We run crop trials on several farms and want a weed-mapping robot: a battery-driven, four-wheel-steered machine that drives over the beds, photographs the ground and tells us where the weeds are. It doesn't pull any. We'd build ten a year for our own experiments, so people will be changing cameras, computers and settings all season, and they need to get at things.

The wheels must run at 800 mm centres, astride a bed 500 mm wide with plants up to 400 mm tall. Each pass should photograph a strip at least 5.5 m wide, with no gap at ground level and pixels of 1 mm or finer. We want to change the height it photographs from by at least 200 mm, by hand. It should do 4 km/h, climb a 10% slope in soft soil and turn on the spot at the row end. When one wheel rides over a 60 mm ridge, all four should stay on the ground; allow 1,500 N upward on any one wheel. Plan on 450 W average draw and at least four hours from a charge. Our chargers are 48 V, and our positioning antenna has a 5/8-11 survey thread. Keep it under 220 kg. One person must be able to get it through a 1.2 m gate and a shed door 4 m high. It works in rain, dust and mud, and someone walking on either side or near the front must be able to stop it.

Our workshop machines, welds, cuts and forms sheet and tube, and prints plastics. Outside firms we know do casting, forging, moulding, extrusion, gear cutting, coating and circuit boards, so pick whatever suits ten machines a year.

## Design

## What the field asks of each wheel

I size the drives at the 220 kg limit, which is 2,158 N. In soft soil I assume a rolling resistance of 0.15. On a 10% slope the robot needs 2,158 × (0.10 + 0.15) ≈ 540 N, or 135 N and 28 N m at each 416 mm tyre.

Steering is hardest at a standstill. The boom hangs ahead, so I allow 31% of the weight, 669 N, on a front wheel. With friction of 0.8 over a 50 mm contact radius, 0.8 × 669 × 0.033 ≈ 18 N m.

The structural case is 1,500 N up on one tyre, with 750 N of drag that I add for a ridge taken at speed.

## Keeping the bed clear and four wheels down

| Choice | Taken | Rejected, and why |
|---|---|---|
| Ground following | Sprung parallelogram legs | Rigid frame: a ridge lifts one wheel, and three give 3 × 144 = 432 N, short of 540. Rocking axle: every jolt reaches the cameras. |
| Traction motor | High on the pod, with belt and chain | On the axle: 142 mm of motor inboard of the strut wall leaves 372 mm between the wheels, and the bed needs 500. |
| Steering motor | Upright at the pod's tail, with belt | Over the kingpin: it is 109 mm tall and would stand where the leg's links meet the knuckle. |
| Cameras | Two, 3,016 mm apart | One: 5.5 m of view needs the lens 1.67 m up, and its pixels reach 1.0 mm with nothing in hand. |

The chassis is a closed, welded box 296 mm wide, with its floor 700 mm up. Four outriggers carry the legs. Each has four 30 × 3 mm tubes, closed by gussets and webs into a torsion box, because drag at the ground twists it. I estimate 85 MPa at the welds under the structural case, still to be tested.

## Legs that keep the kingpin upright

Two equal 176 mm links give 39 mm of wheel travel up and 41 mm down. A 60 mm ridge under one wheel would ask 60 / 4 = 15 mm of each leg if all springs stayed loaded. A rear spring carries only 200 N and goes slack after about 8 mm of wheel travel, so one rear leg drops by about 60 - 3 × 8 = 36 mm, within its 41. The chassis takes up the rest by rising and tilting.

A pushrod and bell crank turn the motion into a nearly horizontal spring strut of 50 N/mm. The strut moves 0.485 mm for each millimetre of wheel, so the wheel rate is 50 × 0.485² ≈ 12 N/mm. A polyurethane buffer between the links ends travel both ways, before the strut reaches its own ends.

## Turning and driving a pod

| Axis | Needed | Given |
|---|---|---|
| Wheel | 28 N m | 3.7 N m × 60/18 × 28/10 = 34.5, about 30 after losses; 55 peak |
| Steering | 18 N m | 15 N m × 40/22 = 27, about 25 after losses; 50 peak |

At 600 rpm from the gearhead the wheel turns at 64 rpm, which is 5.0 km/h. The chain drops 385 mm inside a hollow strut, so the motor stays above the plants. At 55 N m it pulls 55 / 0.0425 ≈ 1.3 kN, against about 9 kN breaking load.

The axle runs in two 6204 bearings with centres 36 mm apart. The structural case's 1,500 N up and 750 N back make 1,677 N together, so the outer one takes 1,677 × 65/36 = 3.0 kN; its static rating is about 6.5 kN.

The kingpin stands still and the pod turns round it on two 32006 taper bearings, ±90°. Turning on the spot needs atan(1,520 / 800) = 62°. The axis passes through the tyre's centre, so drag doesn't steer the wheel.

## A boom that reaches, moves and folds

A 13.2 mm wide sensor behind a 4 mm lens sees 3.3 times its height. From the lowest setting the lens is 1,028 mm up and sees 3.39 m, so the two pictures overlap by 0.38 m. The head slides in acetal gibs through 270 mm in 30 mm steps, with an indexing plunger and a gas spring.

The wings are triangular trusses of 16 mm tube. They fold upward, which leaves the chassis and its electrics open for work. One ball-lock pin holds each wing level or upright. The arm's lower edge arches to 754 mm, because a steered pod rises to 704 + 39 = 743 mm under it.

## Pieces for ten robots a year

Forty of a piece pays for no mould or die, so flat plate does most of the work.

| Family | Material | Process, and what it asks |
|---|---|---|
| Chassis, ribs, pod plates, arm and head sides | 6061-T6 | Laser cut, TIG welded; pivot holes finished after welding |
| Outrigger tubes, wing lacing | 6061-T4 | Bent once or in a zigzag; T4 bends more readily than T6 |
| Chassis cover, strut skin | 5052-H32 | Laser cut, rolled or bent |
| Links, knuckle blocks, steering housings, axle blocks | 6061-T6 | Milled from block, for bores and pockets |
| Kingpin, axle, jackshaft | 42CrMo4 | Turned, keyways milled |
| Bearing carriers, cartridges, pushrods | 6061-T6 | Turned from bar |
| Wheel spider and hub | S355 | Laser cut and turned, welded, powder coated |
| Pod covers, belt case, camera housing | PA12 | Powder printed without supports, painted |
| Camera clamp, mast foot and collar | ASA | Filament printed |

Motors, controllers, bearings, belts, chain, rims, tyres, spring struts, battery and computers are bought.

## Power, cables and stopping

The battery holds 48 × 50 = 2,400 Wh. One hybrid cable runs to each pod along the outrigger and plugs into the top of the kingpin, and a tail from that socket twists inside the hollow pin. The pods are drained, not sealed, so their controllers are IP67. The chassis has a sponge seal under its cover, glands for its cables and a glued-in rubber bush for the left stop lead.

Four stop buttons sit on the chassis's right side, on top of the computers' box on the left, and on both sides of the arm near the head. On the chassis's left wall a button would be partly hidden behind the box, about 350 mm in from the box's outer face; on top of the box it is 524 - 476 = 48 mm in, with nothing in front of it. The arm's two buttons are wired in series and share one lead to the chassis. Any of them opens the drive contactor and the safe-torque-off line, and closes the brakes. The computers stay on.

## Building and servicing it

1. Weld the frames, then bolt the outriggers to the chassis.
2. Build each pod on its deck and pin it to its links. Add pushrod, strut and crank.
3. Fit switchgear, power board and battery; then the arm, head, wings and cameras.
4. Close the covers and fit the wheels. The cables go in stage by stage, before the covers over them.

Fourteen screws free the chassis cover, once the antenna cable is off the mast. The strut skin comes off for the chain. The pod's top cover parts at the kingpin, so it comes off with the leg in place.

## Check against the brief

- **Wheel centres 800 mm, bed 500 mm:** met. 555 mm is clear between the struts at plant height with the wheels straight. Steered pods swing into the bed, so they turn at the headland.
- **Plants 400 mm:** met. The head's foot is 540 mm up at the lowest setting, and about 445 mm with the front legs fully up and the rear fully down.
- **Strip 5.5 m, no gap:** met at ground level, 6.4 m at the lowest setting. Higher up the plants the pictures part: above 114 mm there, and above 384 mm at the top setting. With the front legs fully up and the rear fully down, the lowest setting's overlap shrinks to 3.3 × 0.925 - 3.016 = 0.04 m, so rough ground needs a higher one.
- **Pixels 1 mm:** met, 0.62 to 0.78 mm. Above the lowest setting the front tyres begin to show in the pictures and must be masked.
- **Camera height 200 mm:** met, 270 mm.
- **Access to cameras and computers:** met. Four screws open the computers' box, and six free a camera.
- **4 km/h:** met, 5.0 km/h.
- **10% slope:** not shown. 577 N against 540 is only 7% in hand, on an assumed soil drag. Measure it; above 577 / 2,158 - 0.10 = 0.167, gear the belt lower, as 5.0 km/h allows.
- **Turn on the spot:** met, 62° of the 90° available.
- **60 mm ridge:** met by travel; to be tested at speed.
- **1,500 N on a wheel:** to be tested at the outrigger welds, after their fatigue strength is worked out. Missed by the tyre, which is rated at 150 kg, or 1,472 N; one with a higher rating must be chosen.
- **Four hours at 450 W:** met on paper, 2,400 / 450 = 5.3 h; the draw is to be tested.
- **48 V and 5/8-11 thread:** met for the thread and the nominal voltage. The buyer must still say whether the chargers' end voltage and plug suit a LiFePO4 battery.
- **220 kg:** met on paper. The budget is 176 kg, and the pieces may come to about 195 kg, so weigh the first robot.
- **Gate 1.2 m, door 4 m:** met in size, 0.99 m wide and 3.19 m high with the wings up. One person driving it through isn't shown: the model has no hand control yet, and needs one.
- **Rain, dust and mud:** to be tested.
- **Stop from either side and near the front:** met at the sides. Each side has one button amidships and one on the arm near the head. From straight ahead it is open: the arm's buttons are 2,052 - 1,680 = 372 mm behind the head's front. Work out the stopping distance and, if it is too long, add a button in front. With the arm's right button alone, someone near the front on the left couldn't be sure of halting the robot in time.

Still open: about 245 N fore or aft at a wing tip bends the wing, so it needs a hinge that gives way, unless the buyer can keep routes clear of posts and hedges. The arm clears a steered pod by only 11 mm at full bump, from which weld tolerances and sag have yet to be taken. The knuckle cheeks depend on their dowels, since I estimate that screw friction alone slips at about 185 N of side force on the tyre; what the dowels carry must be calculated before release.

design.py (build123d, millimetres) builds the pieces and their assembly, and ends with product, the parts list, where each made piece names the folder of its shop programs. Part 1 of 5:

FILE: design.py
"""Weed-mapping field robot: four steered wheel pods on sprung legs, and a folding camera boom."""
import math
from functools import cache

from build123d import *


# x runs to the robot's left, y to its rear. At each corner, u runs outward and v toward
# the robot's middle, both from the steering axis. A third number at a corner is its radius.

# ---- stance and wheels
WHEELBASE, TRACK = 1520, 800
TYRE_D, TYRE_W, TREAD_COUNT = 416, 100, 24
AXLE_Z = TYRE_D / 2
BEAD_R, BEAD_HALF, RIM_R, RIM_T = 127, 31, 138, 3  # 2.50-10 split rim
RIM_BOLT_R, RIM_HOLE, RIM_EYE_R = 102, 8.5, 92
BEAD_GRIP = 1.5  # by which the rim squeezes the tyre's bead
SPIDER_T, SPOKE_W, SPIDER_BOSS_R, SPIDER_HOLE, SPIDER_PCD = 6, 24, 46, 10, 68
HUB_D, HUB_LEN = 40, 34

# ---- chassis
CHASSIS_HALF, CHASSIS_Z, CHASSIS_TOP = 148, 700, 998
CHASSIS_FRONT, CHASSIS_REAR, CHASSIS_ROUND = -365, 380, 90
SIDE_T, FLOOR_T, FRAME_T, PANEL_T, COVER_T = 6, 4, 8, 4, 2
SEAL_T, SEAL_FITTED = 3, 2  # the cover seats on frames and posts, and squeezes its seal all round
BAY_HALF, BAY_Z = CHASSIS_HALF - SIDE_T, CHASSIS_Z + FLOOR_T
FRAME_Y = (-275, -100, 100, 275)
FRAME_OPENING, FRAME_GROMMET, FRAME_GROMMET_HOLE, LEG_GROMMET, LEG_GROMMET_HOLE = (250, 264), (30, 982), 8, (60, 982), 12
PANEL_Y = FRAME_Y[0] - FRAME_T / 2 - PANEL_T
SWITCH_COVER, SWITCH_COVER_WALL, SWITCH_COVER_SEAT = (246, 220, 97), 3, 6  # clear
SWITCH_COVER_SCREWS = [(x, z) for x in (-114, 114) for z in (-101, 101)]
PANEL_SLOT, PANEL_SLOT_Z, PANEL_GLAND = (206, 29), (748, 908), (-100, 953)  # wire ways
ARM_EAR_Z, FLOOR_DRAINS = 935, [(-115, -260), (130, 345)]
COVER_FRONT, COVER_SCREW_X = -286, 115
COVER_WASHER = (4.1, 9, 0.8)  # seals under each screw head of the cover
SKIRT_POST, SKIRT_POST_Z, SKIRT_SCREW_Z = (16, 190, 8), 805, (-83, 0, 83)
SKIRT_SCREWS = [(s * (BAY_HALF - SKIRT_POST[0] / 2), SKIRT_POST_Z + z) for s in (1, -1) for z in SKIRT_SCREW_Z]
CHARGE_PORT, CHARGE_Z = 50, 780
SIDE_GLAND = (140, 945)  # y to each side, z
STOP_BUTTON, STOP_HOLE = (65, 957), 22.4  # on the left, the hole lets out the lead to the stop on the computers' box
STATION, STATION_AT, STATION_SCREWS = (68, 68, 53), (-1680, 1040), [(20, -27), (-20, 27)]  # stops by the head, on both sides of the arm
FLOOR_GLAND = (120, -130)

# ---- outriggers
TUBE_D, TUBE_BEND = 30, 75
# Gussets and webs close the tubes to a torsion box: 85 MPa at the welds with 1.5 kN up and 750 N back on a tyre.
TUBE_WALL, GUSSET_T, GUSSET_DRAIN, CROSS_RIB_U, TUBE_TIE_U = 3, 3, 8, -114, -90
TUBE_U, TUBE_DZ, OUTRIGGER_Z = 30, 48, 830
TUBE_V = {"outer": 610, "inner": 535}
RIB_T, RIB_H, RIB_V = 10, 140, (300, 375, 445)
RIB_FRONT, RIB_TOP = RIB_V[0] - RIB_T / 2, OUTRIGGER_Z + RIB_H / 2
FLANGE_T, FLANGE_SIZE = 8, (150, 160)
FLANGE_V = (TUBE_V["outer"] + TUBE_V["inner"]) / 2
FLANGE_U = CHASSIS_HALF - TRACK / 2
FLANGE_BOLTS = [(v, z) for v in (-62, 62) for z in (-68, 68)]
FLANGE_WINDOW, END_RIB_WINDOW, MID_RIB_SLOT, HIP_TAB = (50, 50, 12), (34, 56, 12), (56, 30), 40
WELD_PLAY, ROOT_PLAY = 0.3, 0.1

# ---- legs
LINK_LEN, LINK_DROOP, LINK_W, LINK_WEB, LINK_BOSS = 176, 20, 51.6, 18, 30
LEG_RANGE = (-13, 15)  # about 40 mm of wheel travel each way
PIVOT_V, PIVOT_Z = 105, (728, 800)
HIP_V = PIVOT_V + LINK_LEN * math.cos(math.radians(LINK_DROOP))
HIP_Z = [z + LINK_LEN * math.sin(math.radians(LINK_DROOP)) for z in PIVOT_Z]
CHEEK_T, CHEEK_GAP = 8, 54
CHEEK_OUT = CHEEK_GAP / 2 + CHEEK_T
PIN_D, BUSH_D, SMALL_PIN_D, SMALL_BUSH_D = 12, 14, 8, 10
LINK_LUG, LINK_SLOT = (110, 8), (50, 12.2)
LINK_WINDOW, LINK_WINDOW_X = (22, 32, 8), 35
BUFFER, BUFFER_AT = (8.1, 20, 53), (HIP_V - 56, HIP_Z[0] + 11)  # the lower link meets it in bump, the upper in droop
PUSHROD_LEN, PUSHROD_LEAN, PUSHROD_D, ROD_END_NECK = 134, 21, 14, 27
CRANK_PIVOT, CRANK_TOP, CRANK_T, CRANK_GAP, CRANK_BOSS_R = (308, 922), (295, 1022), 4, 12, 12
SPINE_T, STRUT_BASE, SPINE_SLOT, SPINE_SLOT_V = 10, (518, 955), (40, 17), (345, 410)
SHOCK_D, SHOCK_ROD_D, SHOCK_TUBE = 28, 10, (24, 190)  # the slimmest tube that houses the spring
SHOCK_BORE, SHOCK_STROKE, PISTON_AT, PISTON_LEN = 26, 44, 150, 6  # the stroke has 2.4 mm to spare at the buffer
SPRING_SEAT, SPRING_D, SPRING_WIRE, SPRING_TURNS = 28, 20, 5, 17.5  # EN 10270-2 VDSiCr, shot peened, ends ground
SHOCK_FORCE = {"Front": 700, "Rear": 200}  # N at mid-stroke, which is the ride height; each pushrod trims its corner
KNUCKLE_V, KNUCKLE_Z, KNUCKLE_H, KNUCKLE_ROUND = (-29, 62), 712, 76, 6
KNUCKLE_SCREWS = [(v, z) for v in (-18, 22, 50) for z in (728, 772)]
KNUCKLE_DOWELS = [(v, KNUCKLE_Z + KNUCKLE_H / 2) for v, _ in (KNUCKLE_SCREWS[0], KNUCKLE_SCREWS[-1])]  # ISO 8740 pins carry the cheeks' shear

# ---- pod body and covers
POD_HALF, POD_V, POD_Z, POD_SKIN_T, POD_WALL_T = 62, (-60, 220), 520, 3, 8
DECK_Z, DECK_T, DECK_V, DECK_ROUND = 646, 5, (-140, 355), 30
DECK_TOP, SEAM_V = DECK_Z + DECK_T, sum(DECK_V) / 2
POD_WALL_V = (POD_V[0] + POD_WALL_T / 2, POD_V[1] - POD_WALL_T / 2)
POD_FLOOR_T, LOWER_COVER_SEAT = 5, 5
POD_LUG, POD_LUG_V = (16, 14, 6), sum(POD_V) / 2
POD_PLATE_SCREW_Z = (POD_Z + POD_FLOOR_T + POD_LUG[1] / 2, DECK_Z - POD_LUG[1] / 2)
GROMMET_U, GROMMET_HOLE = 30, 28  # passes a motor's plug
POD_FLOOR_OPENING = [(-43, -44, 8), (40, -44, 8), (40, 150, 8), (-53, 150, 8), (-53, 60, 8), (-43, 40, 8)]
PRINT_WALL, TOP_COVER_H, TAIL_V = 3, 53, 337
LAP, LAP_PLAY = 6, 0.4  # the cover's three lengths overlap
TOP_COVER_SCREWS = [(v, u) for v in (-100, -46, 95, 123, 290) for u in (-55, 55)]
WELL_DRAIN, WELL_DRAIN_AT = (24, 5), (0, -38)  # from the stop's well past the housing
LOWER_COVER, LOWER_COVER_V, LOWER_COVER_ROUND = (240, 114, 75), 62, (36, 18)
LOWER_COVER_SCREWS = [(v, u) for v in (-84, 100) for u in (-49, 49)]

# ---- steering
HOUSING_R, HOUSING_H = 42, 100
HOUSING_Z = DECK_Z - HOUSING_H
TAPER_BORE, TAPER_D, TAPER_W = 30, 55, 17  # ISO 355 bearing 32006
CUP_Z, HOUSING_THROAT = (567, 619), 48
DECK_SCREWS = [(25, 25), (25, -25), (-50, 14), (-50, -14)]
STRUT_SCREWS = [(v, z) for v in (-32, 32) for z in (560, 630)]
KINGPIN_Z, KINGPIN_TOP, KINGPIN_BORE, COLLAR_D = 524, 798, 14.5, 40
RING_BORE, RING_D, RING_Z, RING_H = 25, 50, 528, 10
READER_SCREWS = [(-34, 12), (-34, -12)]
STEER_PULLEY_Z, STEER_PULLEY_H = 656, 38
KINGPIN_KEY, KINGPIN_KEY_Z = (8, 7, 28, 4), (675, 748)  # DIN 6885: width, height, length, depth in the shaft
STEER_BELT = dict(pitch=8, count=100, first=40, second=22)  # HTD 8M
STEER_RANGE, STEER_STOP, STOP_R, STOP_HEAD = 90, 95, 31, 13
GEARBOX, GEARBOX_H, GEARBOX_PILOT, GEARBOX_SHAFT = 104, 35, 40, 16
GEARBOX_SCREWS = [(u, v) for u in (-40, 40) for v in (-40, 40)]
STEER_MOTOR, BELT_TAKE_UP = (80, 62), 4

# ---- strut and traction drive
WALL_T, STRUT_HALF, STRUT_U, STRUT_CHEEK_T, SKIN_T, SKIN_R, SKIN_LIP = 10, 60, -120, 8, 3, 4, 1.5
WALL_U = -POD_HALF - WALL_T
FLARE_Z, FLARE_ANGLE, FLARE_LEN = 453, 30, 59
SKIN_SCREWS = [(s * (STRUT_HALF - STRUT_CHEEK_T / 2), z) for s in (-1, 1) for z in (282, 356, 430)]
STRUT_BAR, STRUT_BAR_AT, STRUT_BAR_SCREW_V = (2 * (STRUT_HALF - STRUT_CHEEK_T), 16, 6), 46, (-36, 0, 36)  # so far up the flare
BLOCK_NOSE, BLOCK_REAR, BLOCK_DOWN, BLOCK_UP = -95, 66, 53, 54
BLOCK_POCKET_R, BLOCK_FLOOR, BLOCK_HOLLOW, BLOCK_HOLLOW_Y, BLOCK_SLOT = 49, 4, (24, 66, 9), -78, 22
BLOCK_SCREWS = [(-86, 44), (-86, -44), (57, -45)]
STRUT_Z = AXLE_Z + BLOCK_UP
CHEEK_TOE, CHEEK_HEEL_Z = (8, AXLE_Z - 26), STRUT_Z + 6  # the cheeks taper down past the axle, inside its block
MOTOR_U, MOTOR_PLATE_T, CASE_DEPTH, LID_T, CASE_Z = -102, 6, 42, 3, 505
CASE_U = MOTOR_U - MOTOR_PLATE_T
LID_U = CASE_U - CASE_DEPTH - LID_T
CASE_OUTLINE = [(-176, 542, 14), (-70, CASE_Z, 14), (70, CASE_Z, 14), (105, 530, 14), (105, 636, 14), (0, 660, 40), (-176, 644, 14)]
CASE_SCREWS = [(-169, 593), (-85, 518), (62, 512), (98, 600), (45, 642), (-100, 644)]
MOTOR_SIZE, GEARHEAD_LEN, MOTOR_LEN, BRAKE_LEN, MOTOR_PILOT, MOTOR_SHAFT = 86, 32, 74, 36, 73, 14  # NEMA 34 face
MOTOR_SCREWS = [(v, z) for v in (-34.8, 34.8) for z in (-34.8, 34.8)]
DRIVE_BELT = dict(pitch=5, count=90, first=60, second=18)  # HTD 5M
CHAIN = dict(pitch=9.525, count=100, first=28, second=10, chordal=True)  # ISO 606 06B
CHAIN_U, ROLLER_D, CHAIN_PLATE, SPROCKET_T = WALL_U - 10, 6.35, 4.1, 5.3
DRIVE_PULLEY_U, DRIVE_PULLEY_H = CASE_U - 8, 30
JACK_D, JACK_BEARING_D, JACK_BEARING_W, JACK_BEARING_U = 12, 32, 15.9, CHAIN_U - 10.5  # bearing 3201
CARTRIDGE_D, CARTRIDGE_FLANGE, CARTRIDGE_PCD, CARTRIDGE_LIP = 42, (74, 4), 58, 2
CHAIN_TAKE_UP = (-0.5, 4.5)  # the cartridge slides up to tension the chain
PINION_D, PINION_NECK = 35, 18  # the small sprocket is cut on the jackshaft
PULLEY_KEY, PULLEY_KEY_U = (4, 4, 28, 2.5), DRIVE_PULLEY_U - 10  # DIN 6885
CAP_SEAT, CAP_D = 29, 34
AXLE_D, WHEEL_BEARING_D, WHEEL_BEARING_W = 20, 47, 14  # bearing 6204
CARRIER_D, CARRIER_LEN, CARRIER_FLANGE, CARRIER_PCD = 56, 50, (86, 6), 72
HUB_U, AXLE_HEAD_U = WALL_U + CARRIER_LEN, WALL_U - 30
AXLE_KEY, AXLE_KEY_U = (6, 6, 28, 3.5), (WALL_U - 15, HUB_U + 15)  # DIN 6885
DOWEL, DOWEL_Z = (8, 20), 595
DRAIN = 4

# ---- fits
SLIP = 0.02  # off a shaft that slides into its bore
CUP_PRESS, BALL_PRESS, BUSH_PRESS = 0.03, 0.02, 0.06  # by which each is larger than its seat
LEAD, BUSH_FLANGE = 0.5, 0.95  # chamfer at the mouth of a fit; thickness of a bush's flange

# ---- arm
ARM_T, ARM_NOSE, ARM_ROOT, ARM_FOOT_Z, ARM_CHORD = 8, -1721, -290, 706, 23
ARM_SHIM = (55, 195, 1.5)  # chosen 0.5 to 2.5 thick, to fill the gap that welding leaves
ARM_IN = CHASSIS_HALF + ARM_SHIM[2]
ARM_OUT = ARM_IN + ARM_T
ARM_ARCH_Z, ARM_ARCH_Y = 754, (-505, -440)  # a steered pod passes 11 mm under it at full bump
ARM_FIRST, ARM_PITCH = -1560, 203
ARM_TOP, ARM_BOTTOM = (1066, 17, 7), (945, 42, 6)  # first cross tube's height, fall to the next, count
ARM_WINDOW = (-1680, -375)
ARM_BOLTS = [(y, z) for y in (-345, -310) for z in (735, 905)]
RUNG_D, RUNG_WALL, BRACE_D, BRACE_SHIFT = 20, 2.5, 6, 16
POST, POST_WALL, POST_LEN, POST_Z = 25, 3, 180, 1036
CARRIAGE_T, CARRIAGE_HALF, CARRIAGE_Z = 8, 162, (845, 1220)
CARRIAGE_WINDOW, CARRIAGE_WINDOW_Z = (160, 135, 18), (948, 1117)
CARRIAGE_Y = ARM_NOSE - POST - CARRIAGE_T
STAY_D, STAY_WALL, STAY_X, STAY_Z = 14, 2, 110, 1208
GIB_W, GIB_T, GIB_PLAY = 25, 14, 0.6
GIB_HOLE, GIB_SCREW_X, GIB_SCREW_Z = 6, 155, (865, 925, 1140, 1200)

# ---- head
HEAD_HALF, HEAD_T, HEAD_Z, BACK_HALF = 135, 6, (780, 1498), 147
HEAD_Y = CARRIAGE_Y - GIB_PLAY / 2 - HEAD_T
HEAD_OUTLINE = [(HEAD_Y, HEAD_Z[0]), (HEAD_Y, HEAD_Z[1]), (-2108, HEAD_Z[1], 122), (-1830, HEAD_Z[0], 25)]
HEAD_WINDOW = [(-1814, 1255, 18), (-1956, 1255, 18), (-1814, 888, 9)]
HEAD_RUNGS = [(-1833, 876), (-1914, 1078), (-1993, 1279), (-1989, 1346), (-1926, 1451), (-1852, 1344)]
HEAD_SMALL_HOLES = [(-1971, 1462), (-2006, 1428), (-2024, 1379), (-2010, 1331), (-1922, 1383), (-1919, 1283), (-1871, 1298), (-1818, 1378)]
BACK_WINDOW, BACK_WINDOW_Z = (130, 150, 18), (975, 1160, 1350)
INDEX_X, INDEX_FIRST, INDEX_PITCH, INDEX_COUNT, INDEX_HOLE, INDEX_PIN_Z = 100, 820, 30, 22, 8.2, 1150
HEAD_RANGE, PLUNGER_THREAD, PLUNGER_STROKE = (-8 * INDEX_PITCH, INDEX_PITCH), 16, 8
HEAD_STOP_Z, HEAD_BUFFER_Z = CARRIAGE_Z[0] - HEAD_RANGE[1] - 5, CARRIAGE_Z[1] - HEAD_RANGE[0]
HEAD_BUFFER, STOP_BAR = (140, 8, 8), (230, 24, 8)
STOP_BAR_Z = HEAD_BUFFER_Z + HEAD_BUFFER[2] + STOP_BAR[1] / 2
PANE_PLAY = 1  # flush panes, set in elastic MS polymer, keep fingers out of the windows that pass the carriage
# The balancer carries the head, wings and cameras (140 N): 120 N at the top, 150 N at the bottom.
BALANCER_X, BALANCER_LEN, BALANCER_D, BALANCER_ROD_D, BALANCER_TUBE = -88, 610, 18, 8, 340
BALL_D, BALL_RISE, STUD_LEN = 10, 11, 7.5

# ---- wings and cameras
BOOM_Y, BOOM_Z, SPAN = -1925, 1385, 3712
CHORD_D, CHORD_WALL, CHORD_GAP = 16, 1.5, 60
CHORD_R = CHORD_GAP / math.sqrt(3)
CHORDS = [(CHORD_R, 0), (-CHORD_R / 2, CHORD_GAP / 2), (-CHORD_R / 2, -CHORD_GAP / 2)]
LACING_D, LACING_STEP, LACING_ANGLE, LACING_BEND, LACING_CRESTS, LACING_TAIL, LACING_X = 8, 60, 36, 16, 27, 16, 250
WING_PIVOT_X, WING_PIVOT_Z, WING_LOCK_Z, WING_FOLD = 157, 1462, 1295, 90
ROOT_X, ROOT_T, ROOT_GAP, ROOT_H, TIP_T = 182, 6, 69, 100, 4
ROOT_Y = BOOM_Y + CHORD_R / 4
HINGE_T, HINGE_GAP = 8, 84
PIVOT_HOLE, LOCK_HOLE, LOCK_GRIP, WING_PIN_PULL = 12.1, 12.1, 110, 125
PARK_R = 60  # the lock pin's second hole, which holds the wing upright
# On the front pivot a disc spring presses cheek, friction washer and rib together with 1 kN: 5 N m, twice what the upright wing asks.
PIVOT_LEN, FRICTION_WASHER, PIVOT_WASHER, DISC_SPRING = 16, (12.5, 30, 1.5), (10.5, 20, 2), (10.2, 20, 1.1, 1.3)
CHORD_LEN = SPAN / 2 - TIP_T - ROOT_X
CAMERA_X, CAMERA_DY, CAMERA_BOX, CAMERA_BOX_H, HOOD, HOOD_H = 1508, -71, 62, 73, 44, 47
SADDLE_W, SADDLE_H, SADDLE_SCREW_Z, HOOD_SCREW, CAMERA_SCREW = 44, 106, 47, 25, 10
SADDLE_FACE, CLAMP_FACE = -CHORD_R / 2 - 5, -10
CAMERA_FACET, CAMERA_LEDGE = (14, 22), (8, 6)
# With a 13.2 mm sensor behind a 4 mm lens, each camera sees 3.4 m of ground from the lowest setting: the two pictures overlap.
CAMERA, CAMERA_H, LENS_LEN, CAMERA_ROOF, CAMERA_SOCKET_Z, CAMERA_SOCKET_D = 36, 44, 69, 4, -36, 20
WINDOW_D, WINDOW_T, HOOD_BORE, HOOD_WEIR = 40, 2, 35, 6

# ---- mast and white box
MAST, MAST_WALL, MAST_Z, MAST_TOP = 40, 2, 1004, 1290
MAST_SOCKET, INSERT_HOLE = MAST + 0.4, (5, 10)
FOOT_D, FOOT_H, FOOT_PCD = 140, 28, 90
COLLAR, COLLAR_H, COLLAR_TOP, COLLAR_LUG = 56, 62, 1299, (14, 9, 12)
ANTENNA_D, ANTENNA_H, ANTENNA_THREAD, ANTENNA_FLATS = 150, 73, 15.875, 23.8  # 5/8-11 UNC survey mount
ANTENNA_SOCKET = (45, 0, COLLAR_TOP + 36)
BOX_X, BOX_Z, BOX_W, BOX_H, BOX_DEPTH, BOX_LID, BOX_WALL = 414, 823, 280, 260, 84, 26, 4
BOX_MOUNTS = [(y, z) for y in (-84, 84) for z in (-100, 100)]
BOX_POSTS = [(y, z) for y in (-128, 128) for z in (-118, 118)]
BOX_GLAND_X, BOX_GLAND_Y = 468, (-97, -62, 62, 97)
BOX_STATION_AT = (BOX_X + BOX_DEPTH / 2, STOP_BUTTON[0], BOX_Z + BOX_H / 2)  # the left side's stop, on top of the box where nothing hides it
STANDOFF_D, STANDOFF_NOSE_D, BOX_SEAL_T, BOX_SEAL_FITTED = 20, 12, 2, 1.6

# ---- electrics
GEAR_T = 5
GEAR_X = BOX_X + 2 * BOX_WALL + GEAR_T
COMPUTER, COMPUTER_Y, COMPUTER_Z, EAR = (110, 85, 60), 62, 865, 6.5
CONVERTER, CONVERTER_Z = (70, 40, 22), 745
HEAT_SINK, SINK_BASE, SINK_FINS, SINK_SEAL = (200, 150, 40), 8, 17, (10, 6)
SINK_WINDOW, SINK_SCREWS = (HEAT_SINK[0] + 4, HEAT_SINK[1] + 4), [(-85, -55), (85, -55), (0, 55)]
BATTERY, BATTERY_Y, RAIL = (240, 420, 200), 140, (25, 410, 3)
BATTERY_Z = BAY_Z + RAIL[2]
BATTERY_SCREWS = [(x, y) for x in (-90, 90) for y in (-219, 219)]
BOARD, BOARD_Y, BOARD_LIFT = (200, 110, 2), -195, 10
BOARD_HOLES = [(x, y) for x in (-94, 0, 94) for y in (-49, 49)]
SWITCHGEAR_Z, SWITCHGEAR_H, SWITCHGEAR_SCREW = 828, 85, 30
SWITCHGEAR = {"Main fuse": (-96, 27, 66), "Isolator": (-60, 40, 45), "Contactor": (-10, 55, 90), "Safety relay": (44, 45, 84), "Brake chopper": (90, 40, 50)}  # x, width, depth
CONTROLLER, CONTROLLER_V, CONTROLLER_Z = (120, 90, 28), 128, 585
POWER_CABLE, DATA_CABLE, STOP_CABLE, GLAND_GRIP = 7, 5.4, 4.3, 14
TWIN_GLAND = 2.6  # from its middle to each of its two stop cables
CONTROLLER_SCREWS = [(v, z) for v in (-50, 50) for z in (-35, 35)]

# ---- ISO metric fasteners
PITCH = {3: 0.5, 4: 0.7, 5: 0.8, 6: 1, 8: 1.25, 10: 1.5, 16: 2}
TAP_DEPTH = {4: 9, 5: 10, 6: 14, 8: 20}
GLAND_THREAD, FINE_PITCH = 16, 1.5  # EN 60423 M16 x 1.5
CLEAR = {3: 3.4, 4: 4.5, 5: 5.5, 6: 6.6, 8: 9}
CAP_HEAD = {3: (5.5, 2.5), 4: (7, 3), 5: (8.5, 4), 6: (10, 5), 8: (13, 6)}
BUTTON_HEAD = {3: (5.7, 2), 4: (7.6, 2.5), 5: (9.5, 3), 6: (10.5, 4), 8: (14, 5)}
LOCKNUT = {4: (7, 3.2, 5), 6: (10, 5.2, 7), 8: (13, 6.8, 9.2), 10: (16, 8.4, 11.4), 16: (24, 14.8, 19.6)}
SHOULDER = {8: (13, 5.5, 4, 6, 11), 12: (18, 9, 6, 10, 16)}  # head, its height, key, thread, its length

X, Y, Z = Vector(1, 0, 0), Vector(0, 1, 0), Vector(0, 0, 1)
UP, DOWN = (Align.CENTER, Align.CENTER, Align.MIN), (Align.CENTER, Align.CENTER, Align.MAX)


# ======================================================================== worked-out geometry
class Loop:
    """A belt or chain round two wheels: the first at the origin, the second at x = span."""

    def __init__(self, pitch, count, first, second, chordal=False):
        self.pitch, self.count, self.teeth, self.ratio = pitch, count, (first, second), first / second
        self.radii = [pitch / 2 / (math.sin(math.pi / n) if chordal else math.pi / n) for n in self.teeth]
        self.span = pitch * count / 2
        for _ in range(20):
            self.lean = math.asin((self.radii[0] - self.radii[1]) / self.span)
            self.wrap = (first * (0.25 + self.lean / math.tau), second * (0.25 - self.lean / math.tau))
            self.span = (count / 2 - sum(self.wrap)) * pitch / math.cos(self.lean)

    def point(self, step, out=0):
        """The place so many pitches along the loop, and so far outside its pitch line."""
        step %= self.count
        side, step = (1, step) if step <= self.count / 2 else (-1, self.count - step)
        if step >= self.count / 2 - self.wrap[1]:
            turn, r = (self.count / 2 - step) * math.tau / self.teeth[1], self.radii[1] + out
            return self.span + r * math.cos(turn), side * r * math.sin(turn)
        turn, r = math.pi - min(step, self.wrap[0]) * math.tau / self.teeth[0], self.radii[0] + out
        run = max(step - self.wrap[0], 0) * self.pitch
        return r * math.cos(turn) + run * math.cos(self.lean), side * (r * math.sin(turn) - run * math.sin(self.lean))

    def face(self, out):
        """All that lies within the loop, so far outside its pitch line."""
        half = self.count / 2
        p = [self.point(s, out) for s in (-self.wrap[0], 0, self.wrap[0], half - self.wrap[1], half, half + self.wrap[1])]
        return Face(Wire([Edge.make_three_point_arc(*p[:3]), Edge.make_line(p[2], p[3]), Edge.make_three_point_arc(*p[3:]), Edge.make_line(p[5], p[0])]))


STEER_LOOP, DRIVE_LOOP, CHAIN_LOOP = Loop(**STEER_BELT), Loop(**DRIVE_BELT), Loop(**CHAIN)
JACK_Z, MOTOR_V, GEARBOX_V = AXLE_Z + CHAIN_LOOP.span, -DRIVE_LOOP.span, STEER_LOOP.span
CARTRIDGE_Z, CARTRIDGE_TRAVEL = JACK_Z + sum(CHAIN_TAKE_UP) / 2, CHAIN_TAKE_UP[1] - CHAIN_TAKE_UP[0]


def polar(r, angle, centre=(0, 0)):
    return centre[0] + r * math.cos(math.radians(angle)), centre[1] + r * math.sin(math.radians(angle))


def bolt_circle(d, count, start=0, centre=(0, 0)):
    return [polar(d / 2, start + 360 * k / count, centre) for k in range(count)]


def link_lug(swing=0):
    """Where the pushrod meets the upper link."""
    return polar(LINK_LUG[1], 90 + LINK_DROOP + swing, polar(LINK_LUG[0], 180 + LINK_DROOP + swing, (HIP_V, HIP_Z[1])))


LINK_WAY, PUSHROD_WAY = Vector(0, *polar(1, 180 + LINK_DROOP)), Vector(0, *polar(1, 90 - PUSHROD_LEAN))
CRANK_NOSE = polar(PUSHROD_LEN, 90 - PUSHROD_LEAN, link_lug())


def strut_length(swing=0):
    """Eye to eye of the spring strut, with the leg swung down by so many degrees."""
    def bearing(p):
        return math.degrees(math.atan2(p[1] - CRANK_PIVOT[1], p[0] - CRANK_PIVOT[0]))
    arm, reach = math.dist(CRANK_PIVOT, CRANK_NOSE), math.dist(CRANK_PIVOT, link_lug(swing))
    opening = math.degrees(math.acos((arm ** 2 + reach ** 2 - PUSHROD_LEN ** 2) / (2 * arm * reach)))
    turn = bearing(link_lug(swing)) - opening - bearing(CRANK_NOSE)
    return math.dist(polar(math.dist(CRANK_PIVOT, CRANK_TOP), bearing(CRANK_TOP) + turn, CRANK_PIVOT), STRUT_BASE)


def arm_line(row, y):
    """Height of a row of the arm's cross tubes."""
    return row[0] - row[1] * (y - ARM_FIRST) / ARM_PITCH


def arm_tubes(row):
    return [(ARM_FIRST + k * ARM_PITCH, max(row[0] - k * row[1], ARM_ARCH_Z + ARM_CHORD)) for k in range(row[2])]


def brace_rise(station):
    return arm_tubes(ARM_TOP)[station][1] - arm_tubes(ARM_BOTTOM)[station][1] - 2 * BRACE_SHIFT


STAY_FROM, STAY_TO = (ARM_NOSE - POST, STAY_Z), arm_tubes(ARM_TOP)[1]
STAY_LEN = math.dist(STAY_FROM, STAY_TO) - RUNG_D / 2
STAY_ANGLE = math.degrees(math.atan2(STAY_FROM[1] - STAY_TO[1], STAY_TO[0] - STAY_FROM[0]))
FLARE_WAY, FLARE_OUT = Z.rotate(Axis.Y, -FLARE_ANGLE), -X.rotate(Axis.Y, -FLARE_ANGLE)

# ---- half sections of the turned pieces: (radius, length along the axis)
CUP_SEAT, WHEEL_SEAT, JACK_SEAT = TAPER_D - CUP_PRESS, WHEEL_BEARING_D - BALL_PRESS, JACK_BEARING_D - BALL_PRESS
KINGPIN_R, RING_SEAT_R = (TAPER_BORE - SLIP) / 2, RING_BORE / 2 - SLIP
CONE_Z, KNUCKLE_TOP = CUP_Z[0] - TAPER_W, KNUCKLE_Z + KNUCKLE_H
COLLAR_Z, RELIEF = STEER_PULLEY_Z + STEER_PULLEY_H, 3
KINGPIN_FOOT = [(RING_SEAT_R - LEAD, KINGPIN_Z), (RING_SEAT_R, KINGPIN_Z + LEAD), (RING_SEAT_R, RING_Z + RING_H), (KINGPIN_R - 1, RING_Z + RING_H),
                (KINGPIN_R, RING_Z + RING_H + 1), (KINGPIN_R, COLLAR_Z), (COLLAR_D / 2, COLLAR_Z), (COLLAR_D / 2, KNUCKLE_Z)]
KINGPIN_HEAD = [(KINGPIN_R - 1, KINGPIN_TOP), (KINGPIN_R, KINGPIN_TOP - 1), (KINGPIN_R, KNUCKLE_Z)]
KINGPIN_RELIEFS = [(27.6, CONE_Z), (27.6, KNUCKLE_TOP - RELIEF)]  # behind both M30 x 1.5 threads
PINION_Z = JACK_BEARING_U - CHAIN_U + SPROCKET_T / 2
JACK_LEN = JACK_BEARING_U - DRIVE_PULLEY_U + DRIVE_PULLEY_H
AXLE_LEN = HUB_U + HUB_LEN - AXLE_HEAD_U


def shaft_profile(d, grip, thread, tail, head):
    """A headed shaft that clamps a stack of hubs and rings, from its threaded tip to its head."""
    r, end = (d - SLIP) / 2, grip - RELIEF
    return [(thread / 2 - 1, grip + tail), (thread / 2, grip + tail - 1), (thread / 2, end), (r - 0.5, end), (r, end - 0.5), (r, 0), (head[0] / 2, 0), (head[0] / 2, -head[1])]


JACK_PROFILE = shaft_profile(JACK_D, JACK_LEN, 10, 15, (PINION_NECK, -PINION_Z)) + [(PINION_D / 2, PINION_Z), (PINION_D / 2, PINION_Z - SPROCKET_T)]
AXLE_PROFILE = shaft_profile(AXLE_D, AXLE_LEN, 16, 25, (28, 4))
CARRIER_PROFILE = [(CARRIER_D / 2 - 0.5, 0), (CARRIER_D / 2, 0.5), (CARRIER_D / 2, WALL_T), (CARRIER_FLANGE[0] / 2, WALL_T), (CARRIER_FLANGE[0] / 2, WALL_T + CARRIER_FLANGE[1]),
                   (CARRIER_D / 2, WALL_T + CARRIER_FLANGE[1]), (CARRIER_D / 2, CARRIER_LEN - 1), (CARRIER_D / 2 - 1, CARRIER_LEN)]
CARRIER_SEAT = [(WHEEL_SEAT / 2 + LEAD, 0), (WHEEL_SEAT / 2, LEAD), (WHEEL_SEAT / 2, WHEEL_BEARING_W), (20.5, WHEEL_BEARING_W)]
CARTRIDGE_U = JACK_BEARING_U + CARTRIDGE_LIP
CARTRIDGE_NECK = CARTRIDGE_U - CASE_U
CARTRIDGE_LEN = CARTRIDGE_NECK + CARTRIDGE_FLANGE[1]
CARTRIDGE_PROFILE = [(CARTRIDGE_D / 2 - 0.5, 0), (CARTRIDGE_D / 2, 0.5), (CARTRIDGE_D / 2, CARTRIDGE_NECK), (CARTRIDGE_FLANGE[0] / 2, CARTRIDGE_NECK), (CARTRIDGE_FLANGE[0] / 2, CARTRIDGE_LEN)]
CARTRIDGE_BORE = [(JACK_SEAT / 2 + LEAD, CARTRIDGE_LEN), (JACK_SEAT / 2, CARTRIDGE_LEN - LEAD), (JACK_SEAT / 2, CARTRIDGE_LIP), (14, CARTRIDGE_LIP), (14, 0)]
JACK_RELIEF_D, AXLE_RELIEF_D, GLAND_DEPTH = 7.8, 13, 10
HUB_NOSE = [(13.5, 0), (HUB_D / 2, 3)]  # bears on the inner ring only
CIRCLIP_GROOVE = (33.7, 1.3)  # DIN 472 for a 32 mm bore
CAP_PROFILE = [(CAP_SEAT / 2 - 0.1 - LEAD, 0), (CAP_SEAT / 2 - 0.1, LEAD), (CAP_SEAT / 2 - 0.1, LID_T), (CAP_D / 2, LID_T), (CAP_D / 2, 9), (13, 15)]
CAP_BORE = (25, 12)
SLEEVE = (COLLAR_D, TAPER_BORE + 0.1, STEER_PULLEY_Z - CUP_Z[1] - TAPER_W)  # outside, bore, length
AXLE_SPACER = (26, AXLE_D + 0.2, CARRIER_LEN - 2 * WHEEL_BEARING_W)
PUSHROD_BODY = (PUSHROD_D, PUSHROD_LEN - 2 * ROD_END_NECK, 8, 18)  # outside, length, thread, its depth
STANDOFF_BODY = (STANDOFF_D, GEAR_X - GEAR_T - CHASSIS_HALF, 6, 16)
STANDOFF_NOSE = (STANDOFF_NOSE_D, 2 * BOX_WALL + BOX_SEAL_FITTED)


# ======================================================================== features
def outline(points):
    """A closed outline; a corner with a third number is rounded to it."""
    face = Face(Wire.make_polygon([(p[0], p[1], 0) for p in points]))
    for p in points:
        if len(p) > 2:
            face = face.fillet_2d(p[2], [face.vertices().sort_by_distance((p[0], p[1], 0))[0]])
    return face


def datum(a, b):
    """A sketch plane on which the place (a, b) is the piece's origin."""
    return Plane(origin=(-a, -b, 0))


def section(points, zero=0):
    """A half section for turning about z."""
    return Plane.XZ * outline([(p[0], p[1] - zero, *p[2:]) for p in points])


def holes(d, places):
    with Locations(*places):
        Circle(d / 2, mode=Mode.SUBTRACT)


def window(width, height, radius, *places):
    with Locations(*places):
        RectangleRounded(width, height, radius, mode=Mode.SUBTRACT)


def slots(length, width, places, angle=0):
    with Locations(*places):
        SlotOverall(length, width, rotation=angle, mode=Mode.SUBTRACT)


def drilled(d, depth, places, out=Z):
    """Holes into a face that looks along out."""
    with Locations(*[Plane(origin=p, z_dir=out).location for p in places]):
        Cylinder(d / 2, depth, align=DOWN, mode=Mode.SUBTRACT)


def mouths(builder, *diameters):
    """The edges where bores along z meet the two end faces."""
    rims = builder.edges().filter_by(GeomType.CIRCLE).filter_by(lambda e: e.is_closed and any(abs(2 * e.radius - d) < 0.005 for d in diameters)).group_by(Axis.Z)
    return rims[0] + rims[-1]


def tapped(d, places, out=Z, depth=None):
    """Blind threads, drilled three pitches deeper."""
    depth = depth or TAP_DEPTH[d]
    drilled(d, depth, places, out)
    drilled(d - PITCH[d], depth + 3 * PITCH[d], places, out)


def key_seats(shaft_d, key, heights):
    """Closed keyways on the +x side of a shaft along z."""
    for z in heights:
        with BuildSketch(Plane(origin=(shaft_d / 2 - key[3], 0, z), x_dir=Z, z_dir=X)) as seat:
            SlotOverall(key[2], key[0])
        extrude(seat.sketch, amount=key[1], mode=Mode.SUBTRACT)


def keyed_bore(d, key, length=200):
    """A bore along z with its keyway toward +x."""
    Cylinder(d / 2, length, mode=Mode.SUBTRACT)
    Box(keyway_reach(d, key), key[0], length, align=(Align.MIN, Align.CENTER, Align.CENTER), mode=Mode.SUBTRACT)


def keyway_reach(d, key):
    return d / 2 + key[1] - key[3] + 0.3


def relief(d, z, outside):
    revolve(section([(d / 2, z), (outside / 2, z), (outside / 2, z + RELIEF), (d / 2, z + RELIEF)]), axis=Axis.Z, mode=Mode.SUBTRACT)


def hexagon(flats, z, height, mode=Mode.ADD):
    extrude(Pos(0, 0, z) * outline(bolt_circle(flats / math.cos(math.pi / 6), 6)), amount=height, dir=Z, mode=mode)


def socket(size, at, out, row):
    """The mouth of a connector: along its row, across, deep."""
    with Locations(Plane(origin=at, x_dir=row, z_dir=out).location):
        Box(*size, align=DOWN, mode=Mode.SUBTRACT)


def round_socket(size, at, out):
    with Locations(Plane(origin=at, z_dir=out).location):
        Cylinder(size[0] / 2, size[1], align=DOWN, mode=Mode.SUBTRACT)
        Cylinder(size[0] / 4, size[1], align=DOWN)


# ======================================================================== chassis
def chassis_profile(out):
    """The chassis from the side, so far outside the cover's inner face: foot, shoulder and brow."""
    return [(CHASSIS_REAR + out, CHASSIS_Z), (CHASSIS_REAR + out, CHASSIS_TOP + out, CHASSIS_ROUND + out), (COVER_FRONT, CHASSIS_TOP + out)]


def make_chassis_side():
    with BuildPart() as side:
        with BuildSketch(datum(0, CHASSIS_Z)):
            add(outline([(CHASSIS_FRONT, CHASSIS_Z), *chassis_profile(-SEAL_FITTED), (COVER_FRONT, ARM_EAR_Z, 8), (CHASSIS_FRONT, ARM_EAR_Z, 12)]))
            for end in (-1, 1):
                holes(CLEAR[8], [(end * (WHEELBASE / 2 - FLANGE_V) + v, OUTRIGGER_Z + z) for v, z in FLANGE_BOLTS])
                holes(GLAND_THREAD, [(end * SIDE_GLAND[0], SIDE_GLAND[1])])
            holes(CLEAR[8], ARM_BOLTS)
            holes(CLEAR[6], [(y, BOX_Z + z) for y, z in BOX_MOUNTS])
            holes(STOP_HOLE, [STOP_BUTTON])  # IEC 60947-5-1 panel hole
        extrude(amount=SIDE_T / 2, both=True)
    return side.part


def make_chassis_floor():
    with BuildPart() as floor:
        with BuildSketch():
            with Locations((0, CHASSIS_FRONT)):
                Rectangle(2 * BAY_HALF, CHASSIS_REAR - SEAL_FITTED - CHASSIS_FRONT, align=(Align.CENTER, Align.MIN))
            holes(DRAIN, FLOOR_DRAINS)
            holes(CLEAR[6], [(x, BATTERY_Y + y) for x, y in BATTERY_SCREWS])
            holes(3, [(x, BOARD_Y + y) for x, y in BOARD_HOLES])
            holes(GLAND_THREAD, [FLOOR_GLAND])
        extrude(amount=FLOOR_T / 2, both=True)
    return floor.part


def make_chassis_frame():
    height = CHASSIS_TOP - BAY_Z
    with BuildPart() as frame:
        with BuildSketch():
            Rectangle(2 * BAY_HALF, height, align=(Align.CENTER, Align.MIN))
            window(FRAME_OPENING[0], 2 * FRAME_OPENING[1], 20, (0, 0))
            for d, (x, z) in ((FRAME_GROMMET_HOLE, FRAME_GROMMET), (LEG_GROMMET_HOLE, LEG_GROMMET)):
                holes(d, [(s * x, z - BAY_Z) for s in (-1, 1)])
        extrude(amount=FRAME_T / 2, both=True)
        tapped(4, [(x, height, 0) for x in (-COVER_SCREW_X, COVER_SCREW_X)], Y)
    return frame.part


def make_front_panel():
    with BuildPart() as panel:
        with BuildSketch(datum(0, SWITCHGEAR_Z)):
            with Locations((0, BAY_Z)):
                Rectangle(2 * BAY_HALF, CHASSIS_TOP - SEAL_FITTED - BAY_Z, align=(Align.CENTER, Align.MIN))
            slots(*PANEL_SLOT, [(0, z) for z in PANEL_SLOT_Z])
            holes(GLAND_THREAD, [PANEL_GLAND])
            holes(4, [(x, SWITCHGEAR_Z + z) for x, z in SWITCH_COVER_SCREWS])
            holes(CLEAR[4], [(x, SWITCHGEAR_Z + z) for x, _, _ in SWITCHGEAR.values() for z in (-SWITCHGEAR_SCREW, SWITCHGEAR_SCREW)])
        extrude(amount=PANEL_T / 2, both=True)
    return panel.part


def make_chassis_cover():
    with BuildPart() as cover:
        with BuildSketch(Plane(origin=(0, 0, -CHASSIS_TOP), x_dir=Y, z_dir=X)):
            add(outline(chassis_profile(COVER_T) + chassis_profile(0)[::-1]))
        extrude(amount=CHASSIS_HALF, both=True)
        drilled(CLEAR[4], COVER_T, [(x, y, COVER_T) for x in (-COVER_SCREW_X, COVER_SCREW_X) for y in FRAME_Y])
        drilled(CLEAR[4], COVER_T, [(x, y, COVER_T) for x, y in bolt_circle(FOOT_PCD, 4)])
        drilled(CLEAR[4], COVER_T, [(x, CHASSIS_REAR, z - CHASSIS_TOP) for x, z in SKIRT_SCREWS], -Y)
        drilled(CHARGE_PORT, COVER_T, [(0, CHASSIS_REAR, CHARGE_Z - CHASSIS_TOP)], -Y)
    return cover.part


def make_skirt_post():
    return tapped_strip(SKIRT_POST, [(0, z) for z in SKIRT_SCREW_Z])


def make_gear_plate():
    with BuildPart() as plate:
        with BuildSketch():
            RectangleRounded(BOX_W - 44, BOX_H - 34, 8)
            holes(CLEAR[6], BOX_MOUNTS)
            holes(CLEAR[4], SINK_SCREWS)
            holes(4, [(y, z - BOX_Z) for y, z in gear_screws()])
        extrude(amount=GEAR_T / 2, both=True)
    return plate.part


def gear_screws():
    units = ((-COMPUTER_Y, COMPUTER_Z, COMPUTER), (COMPUTER_Y, COMPUTER_Z, COMPUTER), (0, CONVERTER_Z, CONVERTER))
    return [(y, z + end * (size[1] / 2 + EAR)) for y, z, size in units for end in (-1, 1)]


def make_power_board():
    with BuildPart() as board:
        with BuildSketch():
            Rectangle(*BOARD[:2])
            holes(3.2, BOARD_HOLES)
        extrude(amount=BOARD[2])
    return board.part


def tapped_bar(d, length, thread, depth):
    with BuildPart() as bar:
        Cylinder(d / 2, length, align=UP)
        chamfer(bar.edges().filter_by(GeomType.CIRCLE), LEAD)
        tapped(thread, [(0, 0, length)], Z, depth)
        tapped(thread, [(0, 0, 0)], -Z, depth)
    return bar.part


def make_box_standoff():
    """Its nose passes through the box's wall, carries the gear plate and leads the computers' heat out."""
    blank, r, tip = tapped_bar(*STANDOFF_BODY), STANDOFF_NOSE[0] / 2, STANDOFF_BODY[1]
    shoulder = tip - STANDOFF_NOSE[1]
    with BuildPart() as standoff:
        add(blank)
        revolve(section([(r - LEAD, tip), (r, tip - LEAD), (r, shoulder), (STANDOFF_D, shoulder), (STANDOFF_D, tip)]), axis=Axis.Z, mode=Mode.SUBTRACT)
    return standoff.part


# ======================================================================== outriggers
def tube_legs(which):
    """The two legs of an outrigger tube, to their corner: across the robot, and along it."""
    return (TUBE_U if which == "outer" else -TUBE_U) - FLANGE_U, TUBE_V[which] - RIB_FRONT - RIB_T


def outrigger_tube(which):
    across, along = tube_legs(which)
    with BuildPart() as tube:
        with BuildLine():
            FilletPolyline((0, 0), (across, 0), (across, -along), radius=TUBE_BEND)
        with BuildSketch(Plane.YZ):
            Circle(TUBE_D / 2)
            Circle(TUBE_D / 2 - TUBE_WALL, mode=Mode.SUBTRACT)
        sweep()
    return tube.part


def make_outer_tube():
    return outrigger_tube("outer")


def make_inner_tube():
    return outrigger_tube("inner")


def make_outrigger_flange():
    with BuildPart() as flange:
        with BuildSketch():
            RectangleRounded(*FLANGE_SIZE, 12)
            window(*FLANGE_WINDOW, (0, 0))
            holes(TUBE_D + WELD_PLAY, [(v - FLANGE_V, z) for v in TUBE_V.values() for z in (-TUBE_DZ, TUBE_DZ)])
            holes(CLEAR[8], FLANGE_BOLTS)
        extrude(amount=FLANGE_T / 2, both=True)
    return flange.part


def make_end_rib():
    """Caps the four tubes, and takes the hip cheeks by their tabs."""
    with BuildPart() as rib:
        with BuildSketch():
            RectangleRounded(2 * TUBE_U + 44, RIB_H, 21)
            window(*END_RIB_WINDOW, (0, 0))
            with GridLocations(CHEEK_GAP + CHEEK_T, 0, 2, 1):
                Rectangle(CHEEK_T + WELD_PLAY, HIP_TAB + WELD_PLAY, mode=Mode.SUBTRACT)
        extrude(amount=RIB_T / 2, both=True)
    return rib.part


def make_mid_rib():
    with BuildPart() as rib:
        with BuildSketch():
            RectangleRounded(2 * TUBE_U + 16, RIB_H, 2)
            slots(*MID_RIB_SLOT, [(0, 0)], 90)
            slots(TUBE_D + WELD_PLAY + 20, TUBE_D + WELD_PLAY, [(s * (TUBE_U + 10), z) for s in (-1, 1) for z in (-TUBE_DZ, TUBE_DZ)])
        extrude(amount=RIB_T / 2, both=True)
    return rib.part


def make_cross_rib():
    """Closes the outer end of the torsion box."""
    half = TUBE_V["outer"] - FLANGE_V
    with BuildPart() as rib:
        with BuildSketch():
            Rectangle(2 * half - GUSSET_T, 2 * TUBE_DZ - GUSSET_T)
            slots(*MID_RIB_SLOT, [(0, 0)], 90)
            holes(TUBE_D + WELD_PLAY, [(v, z) for v in (-half, half) for z in (-TUBE_DZ, TUBE_DZ)])
        extrude(amount=RIB_T / 2, both=True)
    return rib.part


def make_outrigger_gusset():
    """Lies between an outer and an inner tube, from the flange round the bend."""
    r, root, end = TUBE_D / 2 + ROOT_PLAY, FLANGE_U + FLANGE_T, RIB_V[-1] + RIB_T / 2
    outer, inner = TUBE_V["outer"] - r, TUBE_V["inner"] + r
    with BuildPart() as gusset:
        with BuildSketch(datum(0, FLANGE_V)):
            add(outline([(root, inner), (r - TUBE_U, inner, TUBE_BEND + r), (r - TUBE_U, end), (TUBE_U - r, end), (TUBE_U - r, outer, TUBE_BEND - r), (root, outer)]))
            holes(GUSSET_DRAIN, [(root + 20, FLANGE_V), (-TUBE_U, TUBE_V["inner"] + 10)])
            slots(14, 5, [(TUBE_TIE_U, outer - 8)])
        extrude(amount=GUSSET_T / 2, both=True)
    return gusset.part


def make_outrigger_web():
    with BuildPart() as web:
        with BuildSketch():
            Rectangle(tube_legs("inner")[0] - TUBE_BEND - FLANGE_T, 2 * (TUBE_DZ - ROOT_PLAY) - TUBE_D, align=(Align.MIN, Align.CENTER))
        extrude(amount=GUSSET_T / 2, both=True)
    return web.part


def make_hip_cheek():
    (v, z), front, foot = BUFFER_AT, HIP_V - 18, HIP_Z[0] - 20
    tab = [(RIB_FRONT + depth, OUTRIGGER_Z + s * HIP_TAB / 2) for depth, s in ((0, -1), (RIB_T, -1), (RIB_T, 1), (0, 1))]
    with BuildPart() as cheek:
        with BuildSketch(datum(HIP_V, HIP_Z[0])):
            add(outline([(RIB_FRONT, foot), *tab, (RIB_FRONT, HIP_Z[1] + 32), (front, HIP_Z[1] + 16, 18), (front, z + 22, 12),
                         (v - 12, z + 10, 10), (v - 12, z - 10, 10), (front, foot, 30)]))
            holes(PIN_D, [(HIP_V, height) for height in HIP_Z])
            holes(SMALL_PIN_D, [BUFFER_AT])
            slots(36, 18, [(HIP_V + 2, sum(HIP_Z) / 2)], 90)
        extrude(amount=CHEEK_T / 2, both=True)
        chamfer(mouths(cheek, PIN_D, SMALL_PIN_D), LEAD)
    return cheek.part


def make_spine():
    (v, z), top = STRUT_BASE, CRANK_PIVOT[1] + 15
    with BuildPart() as spine:
        with BuildSketch(datum(*CRANK_PIVOT)):
            add(outline([(RIB_FRONT - 3, RIB_TOP), (v - 30, RIB_TOP), (v + 12, RIB_TOP + 26, 10), (v + 12, z + 12, 11), (v - 12, z + 12, 11), (v - 12, top, 8), (RIB_FRONT - 3, top, 14)]))
            slots(*SPINE_SLOT, [(at, (RIB_TOP + top) / 2) for at in SPINE_SLOT_V])
            holes(SMALL_BUSH_D, [CRANK_PIVOT])
            holes(SMALL_PIN_D, [STRUT_BASE])
        extrude(amount=SPINE_T / 2, both=True)
        chamfer(mouths(spine, SMALL_BUSH_D, SMALL_PIN_D), LEAD)
    return spine.part


# ======================================================================== legs
def link_openings():
    """The rod end's slot and the lightening window."""
    return [Plane.XZ * Pos(LINK_LUG[0], 0) * SlotOverall(*LINK_SLOT), Plane.XZ * Pos(LINK_WINDOW_X, 0) * RectangleRounded(*LINK_WINDOW)]


def make_leg_link():
    openings = link_openings()
    with BuildPart() as link:
        with BuildSketch() as side:
            Rectangle(LINK_LEN, LINK_WEB, align=(Align.MIN, Align.CENTER))
            with Locations((0, 0), (LINK_LEN, 0)):
                Circle(LINK_BOSS / 2)
            with Locations(LINK_LUG):
                Circle(11)
            fillet(side.vertices().filter_by(lambda p: abs(abs(p.Y) - LINK_WEB / 2) < 0.01), 10)
            holes(BUSH_D, [(0, 0), (LINK_LEN, 0)])
            holes(SMALL_PIN_D, [LINK_LUG])
        extrude(amount=LINK_W / 2, both=True)
        chamfer(mouths(link, BUSH_D, SMALL_PIN_D), LEAD)
        for opening in openings:
            extrude(opening, amount=LINK_BOSS, both=True, mode=Mode.SUBTRACT)
    return link.part


def make_crank_plate():
    pins = [CRANK_PIVOT, CRANK_TOP, CRANK_NOSE]
    with BuildPart() as crank:
        with BuildSketch(datum(*CRANK_PIVOT)):
            add(outline(pins))
            offset(amount=CRANK_BOSS_R)
            holes(SMALL_PIN_D, pins)
        extrude(amount=CRANK_T / 2, both=True)
        chamfer(mouths(crank, SMALL_PIN_D), LEAD)
    return crank.part

def make_pushrod():
    return tapped_bar(*PUSHROD_BODY)


def make_knuckle_block():
    half = CHEEK_GAP / 2
    with BuildPart() as block:
        with BuildSketch():
            with Locations((sum(KNUCKLE_V) / 2, 0)):
                RectangleRounded(KNUCKLE_V[1] - KNUCKLE_V[0], CHEEK_GAP, KNUCKLE_ROUND)
        extrude(amount=KNUCKLE_H)
        drilled(TAPER_BORE, KNUCKLE_H, [(0, 0, KNUCKLE_H)])
        chamfer(mouths(block, TAPER_BORE), LEAD)
        keyed_bore(TAPER_BORE, KINGPIN_KEY)
        for side in (-1, 1):
            tapped(6, [(v, side * half, z - KNUCKLE_Z) for v, z in KNUCKLE_SCREWS], side * Y)
            dowels = [(v, side * half, z - KNUCKLE_Z) for v, z in KNUCKLE_DOWELS]
            drilled(DOWEL[0], DOWEL[1] - CHEEK_T, dowels, side * Y)
            drilled(DOWEL[0] - 0.3, DOWEL[1] - CHEEK_T + 2, dowels, side * Y)
    return block.part


def make_knuckle_cheek():
    nose, rear = KNUCKLE_V[0], PIVOT_V + 17
    with BuildPart() as cheek:
        with BuildSketch(datum(0, KNUCKLE_Z)):
            add(outline([(nose, KNUCKLE_Z, 14), (rear, KNUCKLE_Z, 16), (rear, PIVOT_Z[1] + 20, 16), (40, KNUCKLE_TOP, 30), (nose, KNUCKLE_TOP, 14)]))
            holes(PIN_D, [(PIVOT_V, z) for z in PIVOT_Z])
            holes(CLEAR[6], KNUCKLE_SCREWS)
            holes(DOWEL[0], KNUCKLE_DOWELS)
        extrude(amount=CHEEK_T / 2, both=True)
        chamfer(mouths(cheek, PIN_D, DOWEL[0]), LEAD)
    return cheek.part


# ======================================================================== steering
def make_kingpin():
    with BuildPart() as pin:
        centre = [(KINGPIN_BORE / 2, KINGPIN_Z + 0.9), (KINGPIN_BORE / 2 + 0.5, KINGPIN_Z)]
        revolve(section([*centre, *KINGPIN_FOOT, *KINGPIN_HEAD[::-1], (KINGPIN_BORE / 2, KINGPIN_TOP)], KINGPIN_Z), axis=Axis.Z)
        for d, z in KINGPIN_RELIEFS:
            relief(d, z - KINGPIN_Z, TAPER_BORE + 1)
        drilled(GLAND_THREAD, GLAND_DEPTH, [(0, 0, KINGPIN_TOP - KINGPIN_Z)])
        key_seats(TAPER_BORE, KINGPIN_KEY, [z - KINGPIN_Z for z in KINGPIN_KEY_Z])
    return pin.part


def sleeve(outside, bore, length):
    with BuildPart() as ring:
        Cylinder(outside / 2, length, align=UP)
        Cylinder(bore / 2, length, align=UP, mode=Mode.SUBTRACT)
        chamfer(ring.edges().filter_by(GeomType.CIRCLE), LEAD)
    return ring.part


def make_seal_sleeve():
    return sleeve(*SLEEVE)


def make_steering_housing():
    with BuildPart() as housing:
        with BuildSketch():
            Circle(HOUSING_R)
            Rectangle(POD_HALF, 2 * HOUSING_R, align=(Align.MAX, Align.CENTER))
            holes(HOUSING_THROAT, [(0, 0)])
        extrude(amount=HOUSING_H)
        drilled(CUP_SEAT, DECK_Z - CUP_Z[1], [(0, 0, HOUSING_H)])
        drilled(CUP_SEAT, CUP_Z[0] - HOUSING_Z, [(0, 0, 0)], -Z)
        chamfer(mouths(housing, CUP_SEAT), LEAD)
        tapped(6, [(u, v, HOUSING_H) for u, v in DECK_SCREWS])
        tapped(4, [(u, v, 0) for u, v in READER_SCREWS], -Z)
        drilled(DOWEL[0], DOWEL[1] - WALL_T, [(-POD_HALF, 0, DOWEL_Z - HOUSING_Z)], -X)
        drilled(DOWEL[0] - 0.3, DOWEL[1] - WALL_T + 2, [(-POD_HALF, 0, DOWEL_Z - HOUSING_Z)], -X)
        tapped(8, [(-POD_HALF, v, z - HOUSING_Z) for v, z in STRUT_SCREWS], -X)
    return housing.part


# ======================================================================== pod body
def make_pod_deck():
    stop = STEER_STOP + math.degrees(math.asin(STOP_HEAD / 2 / STOP_R))
    with BuildPart() as deck:
        with BuildSketch(mode=Mode.PRIVATE) as stop_sector:
            Circle(STOP_R + 8)
            add(outline([(0, 0), polar(80, stop - 180), (120, 0), polar(80, 180 - stop)]), mode=Mode.SUBTRACT)
            Circle(COLLAR_D / 2 + 2)
        with BuildSketch():
            with Locations((0, SEAM_V)):
                RectangleRounded(2 * POD_HALF, DECK_V[1] - DECK_V[0], DECK_ROUND)
            Rectangle(-MOTOR_U - 1, 2 * STRUT_HALF, align=(Align.MAX, Align.CENTER))  # roof of the strut
            add(stop_sector.sketch, mode=Mode.SUBTRACT)
            holes(CLEAR[6], DECK_SCREWS)
            slots(GEARBOX_PILOT + 0.4 + BELT_TAKE_UP, GEARBOX_PILOT + 0.4, [(0, GEARBOX_V)], 90)
            slots(CLEAR[6] + BELT_TAKE_UP, CLEAR[6], [(u, GEARBOX_V + v) for u, v in GEARBOX_SCREWS], 90)
            slots(*WELL_DRAIN, [WELL_DRAIN_AT], 90)
            holes(4, [(u, v) for v, u in TOP_COVER_SCREWS])
        extrude(amount=DECK_T / 2, both=True)
    return deck.part


def make_pod_wall():
    edge = POD_HALF - POD_SKIN_T
    with BuildPart() as wall:
        with BuildSketch(datum(0, DECK_Z)):
            add(outline([(-POD_HALF, POD_Z + POD_FLOOR_T), (edge, POD_Z + POD_FLOOR_T), (edge, DECK_Z), (-POD_HALF, DECK_Z)]))
            holes(GROMMET_HOLE, [(GROMMET_U, JACK_Z)])
        extrude(amount=POD_WALL_T / 2, both=True)
        tapped(4, [(edge, z - DECK_Z, 0) for z in POD_PLATE_SCREW_Z], X)
    return wall.part


def make_pod_back():
    front, rear, low = HOUSING_R + 2, POD_V[1] - POD_WALL_T, POD_Z + POD_FLOOR_T
    with BuildPart() as back:
        with BuildSketch(datum(CONTROLLER_V, CONTROLLER_Z)):
            add(outline([(front, low), (rear, low), (rear, DECK_Z), (front, DECK_Z)]))
            holes(CLEAR[4], [(CONTROLLER_V + v, CONTROLLER_Z + z) for v, z in CONTROLLER_SCREWS])
        extrude(amount=POD_SKIN_T / 2, both=True)
    return back.part


def make_pod_floor():
    edge = POD_HALF - POD_SKIN_T
    with BuildPart() as floor:
        with BuildSketch():
            add(outline([(-POD_HALF, POD_V[0]), (edge, POD_V[0]), (edge, POD_V[1]), (-POD_HALF, POD_V[1])]))
            add(outline(POD_FLOOR_OPENING), mode=Mode.SUBTRACT)
            holes(4, [(u, LOWER_COVER_V + v) for v, u in LOWER_COVER_SCREWS])
        extrude(amount=POD_FLOOR_T / 2, both=True)
    return floor.part


def make_pod_plate():
    with BuildPart() as plate:
        with BuildSketch(datum(0, DECK_Z)):
            with Locations((sum(POD_V) / 2, (POD_Z + DECK_Z) / 2)):
                RectangleRounded(POD_V[1] - POD_V[0] + 3, DECK_Z - POD_Z - 1, 3)
            holes(CLEAR[4], [(v, z) for v in (*POD_WALL_V, POD_LUG_V) for z in POD_PLATE_SCREW_Z])
        extrude(amount=POD_SKIN_T / 2, both=True)
    return plate.part


def tapped_strip(size, places):
    with BuildPart() as strip:
        with BuildSketch():
            Rectangle(*size[:2])
            holes(4, places)
        extrude(amount=size[2] / 2, both=True)
    return strip.part


def make_pod_lug():
    return tapped_strip(POD_LUG, [(0, 0)])


def top_cover_plan(inset):
    half, r = POD_HALF - inset, DECK_ROUND - inset
    return outline([(v, s * half, r) for v, s in ((DECK_V[0] + inset, -1), (TAIL_V - inset, -1), (TAIL_V - inset, 1), (DECK_V[0] + inset, 1))])
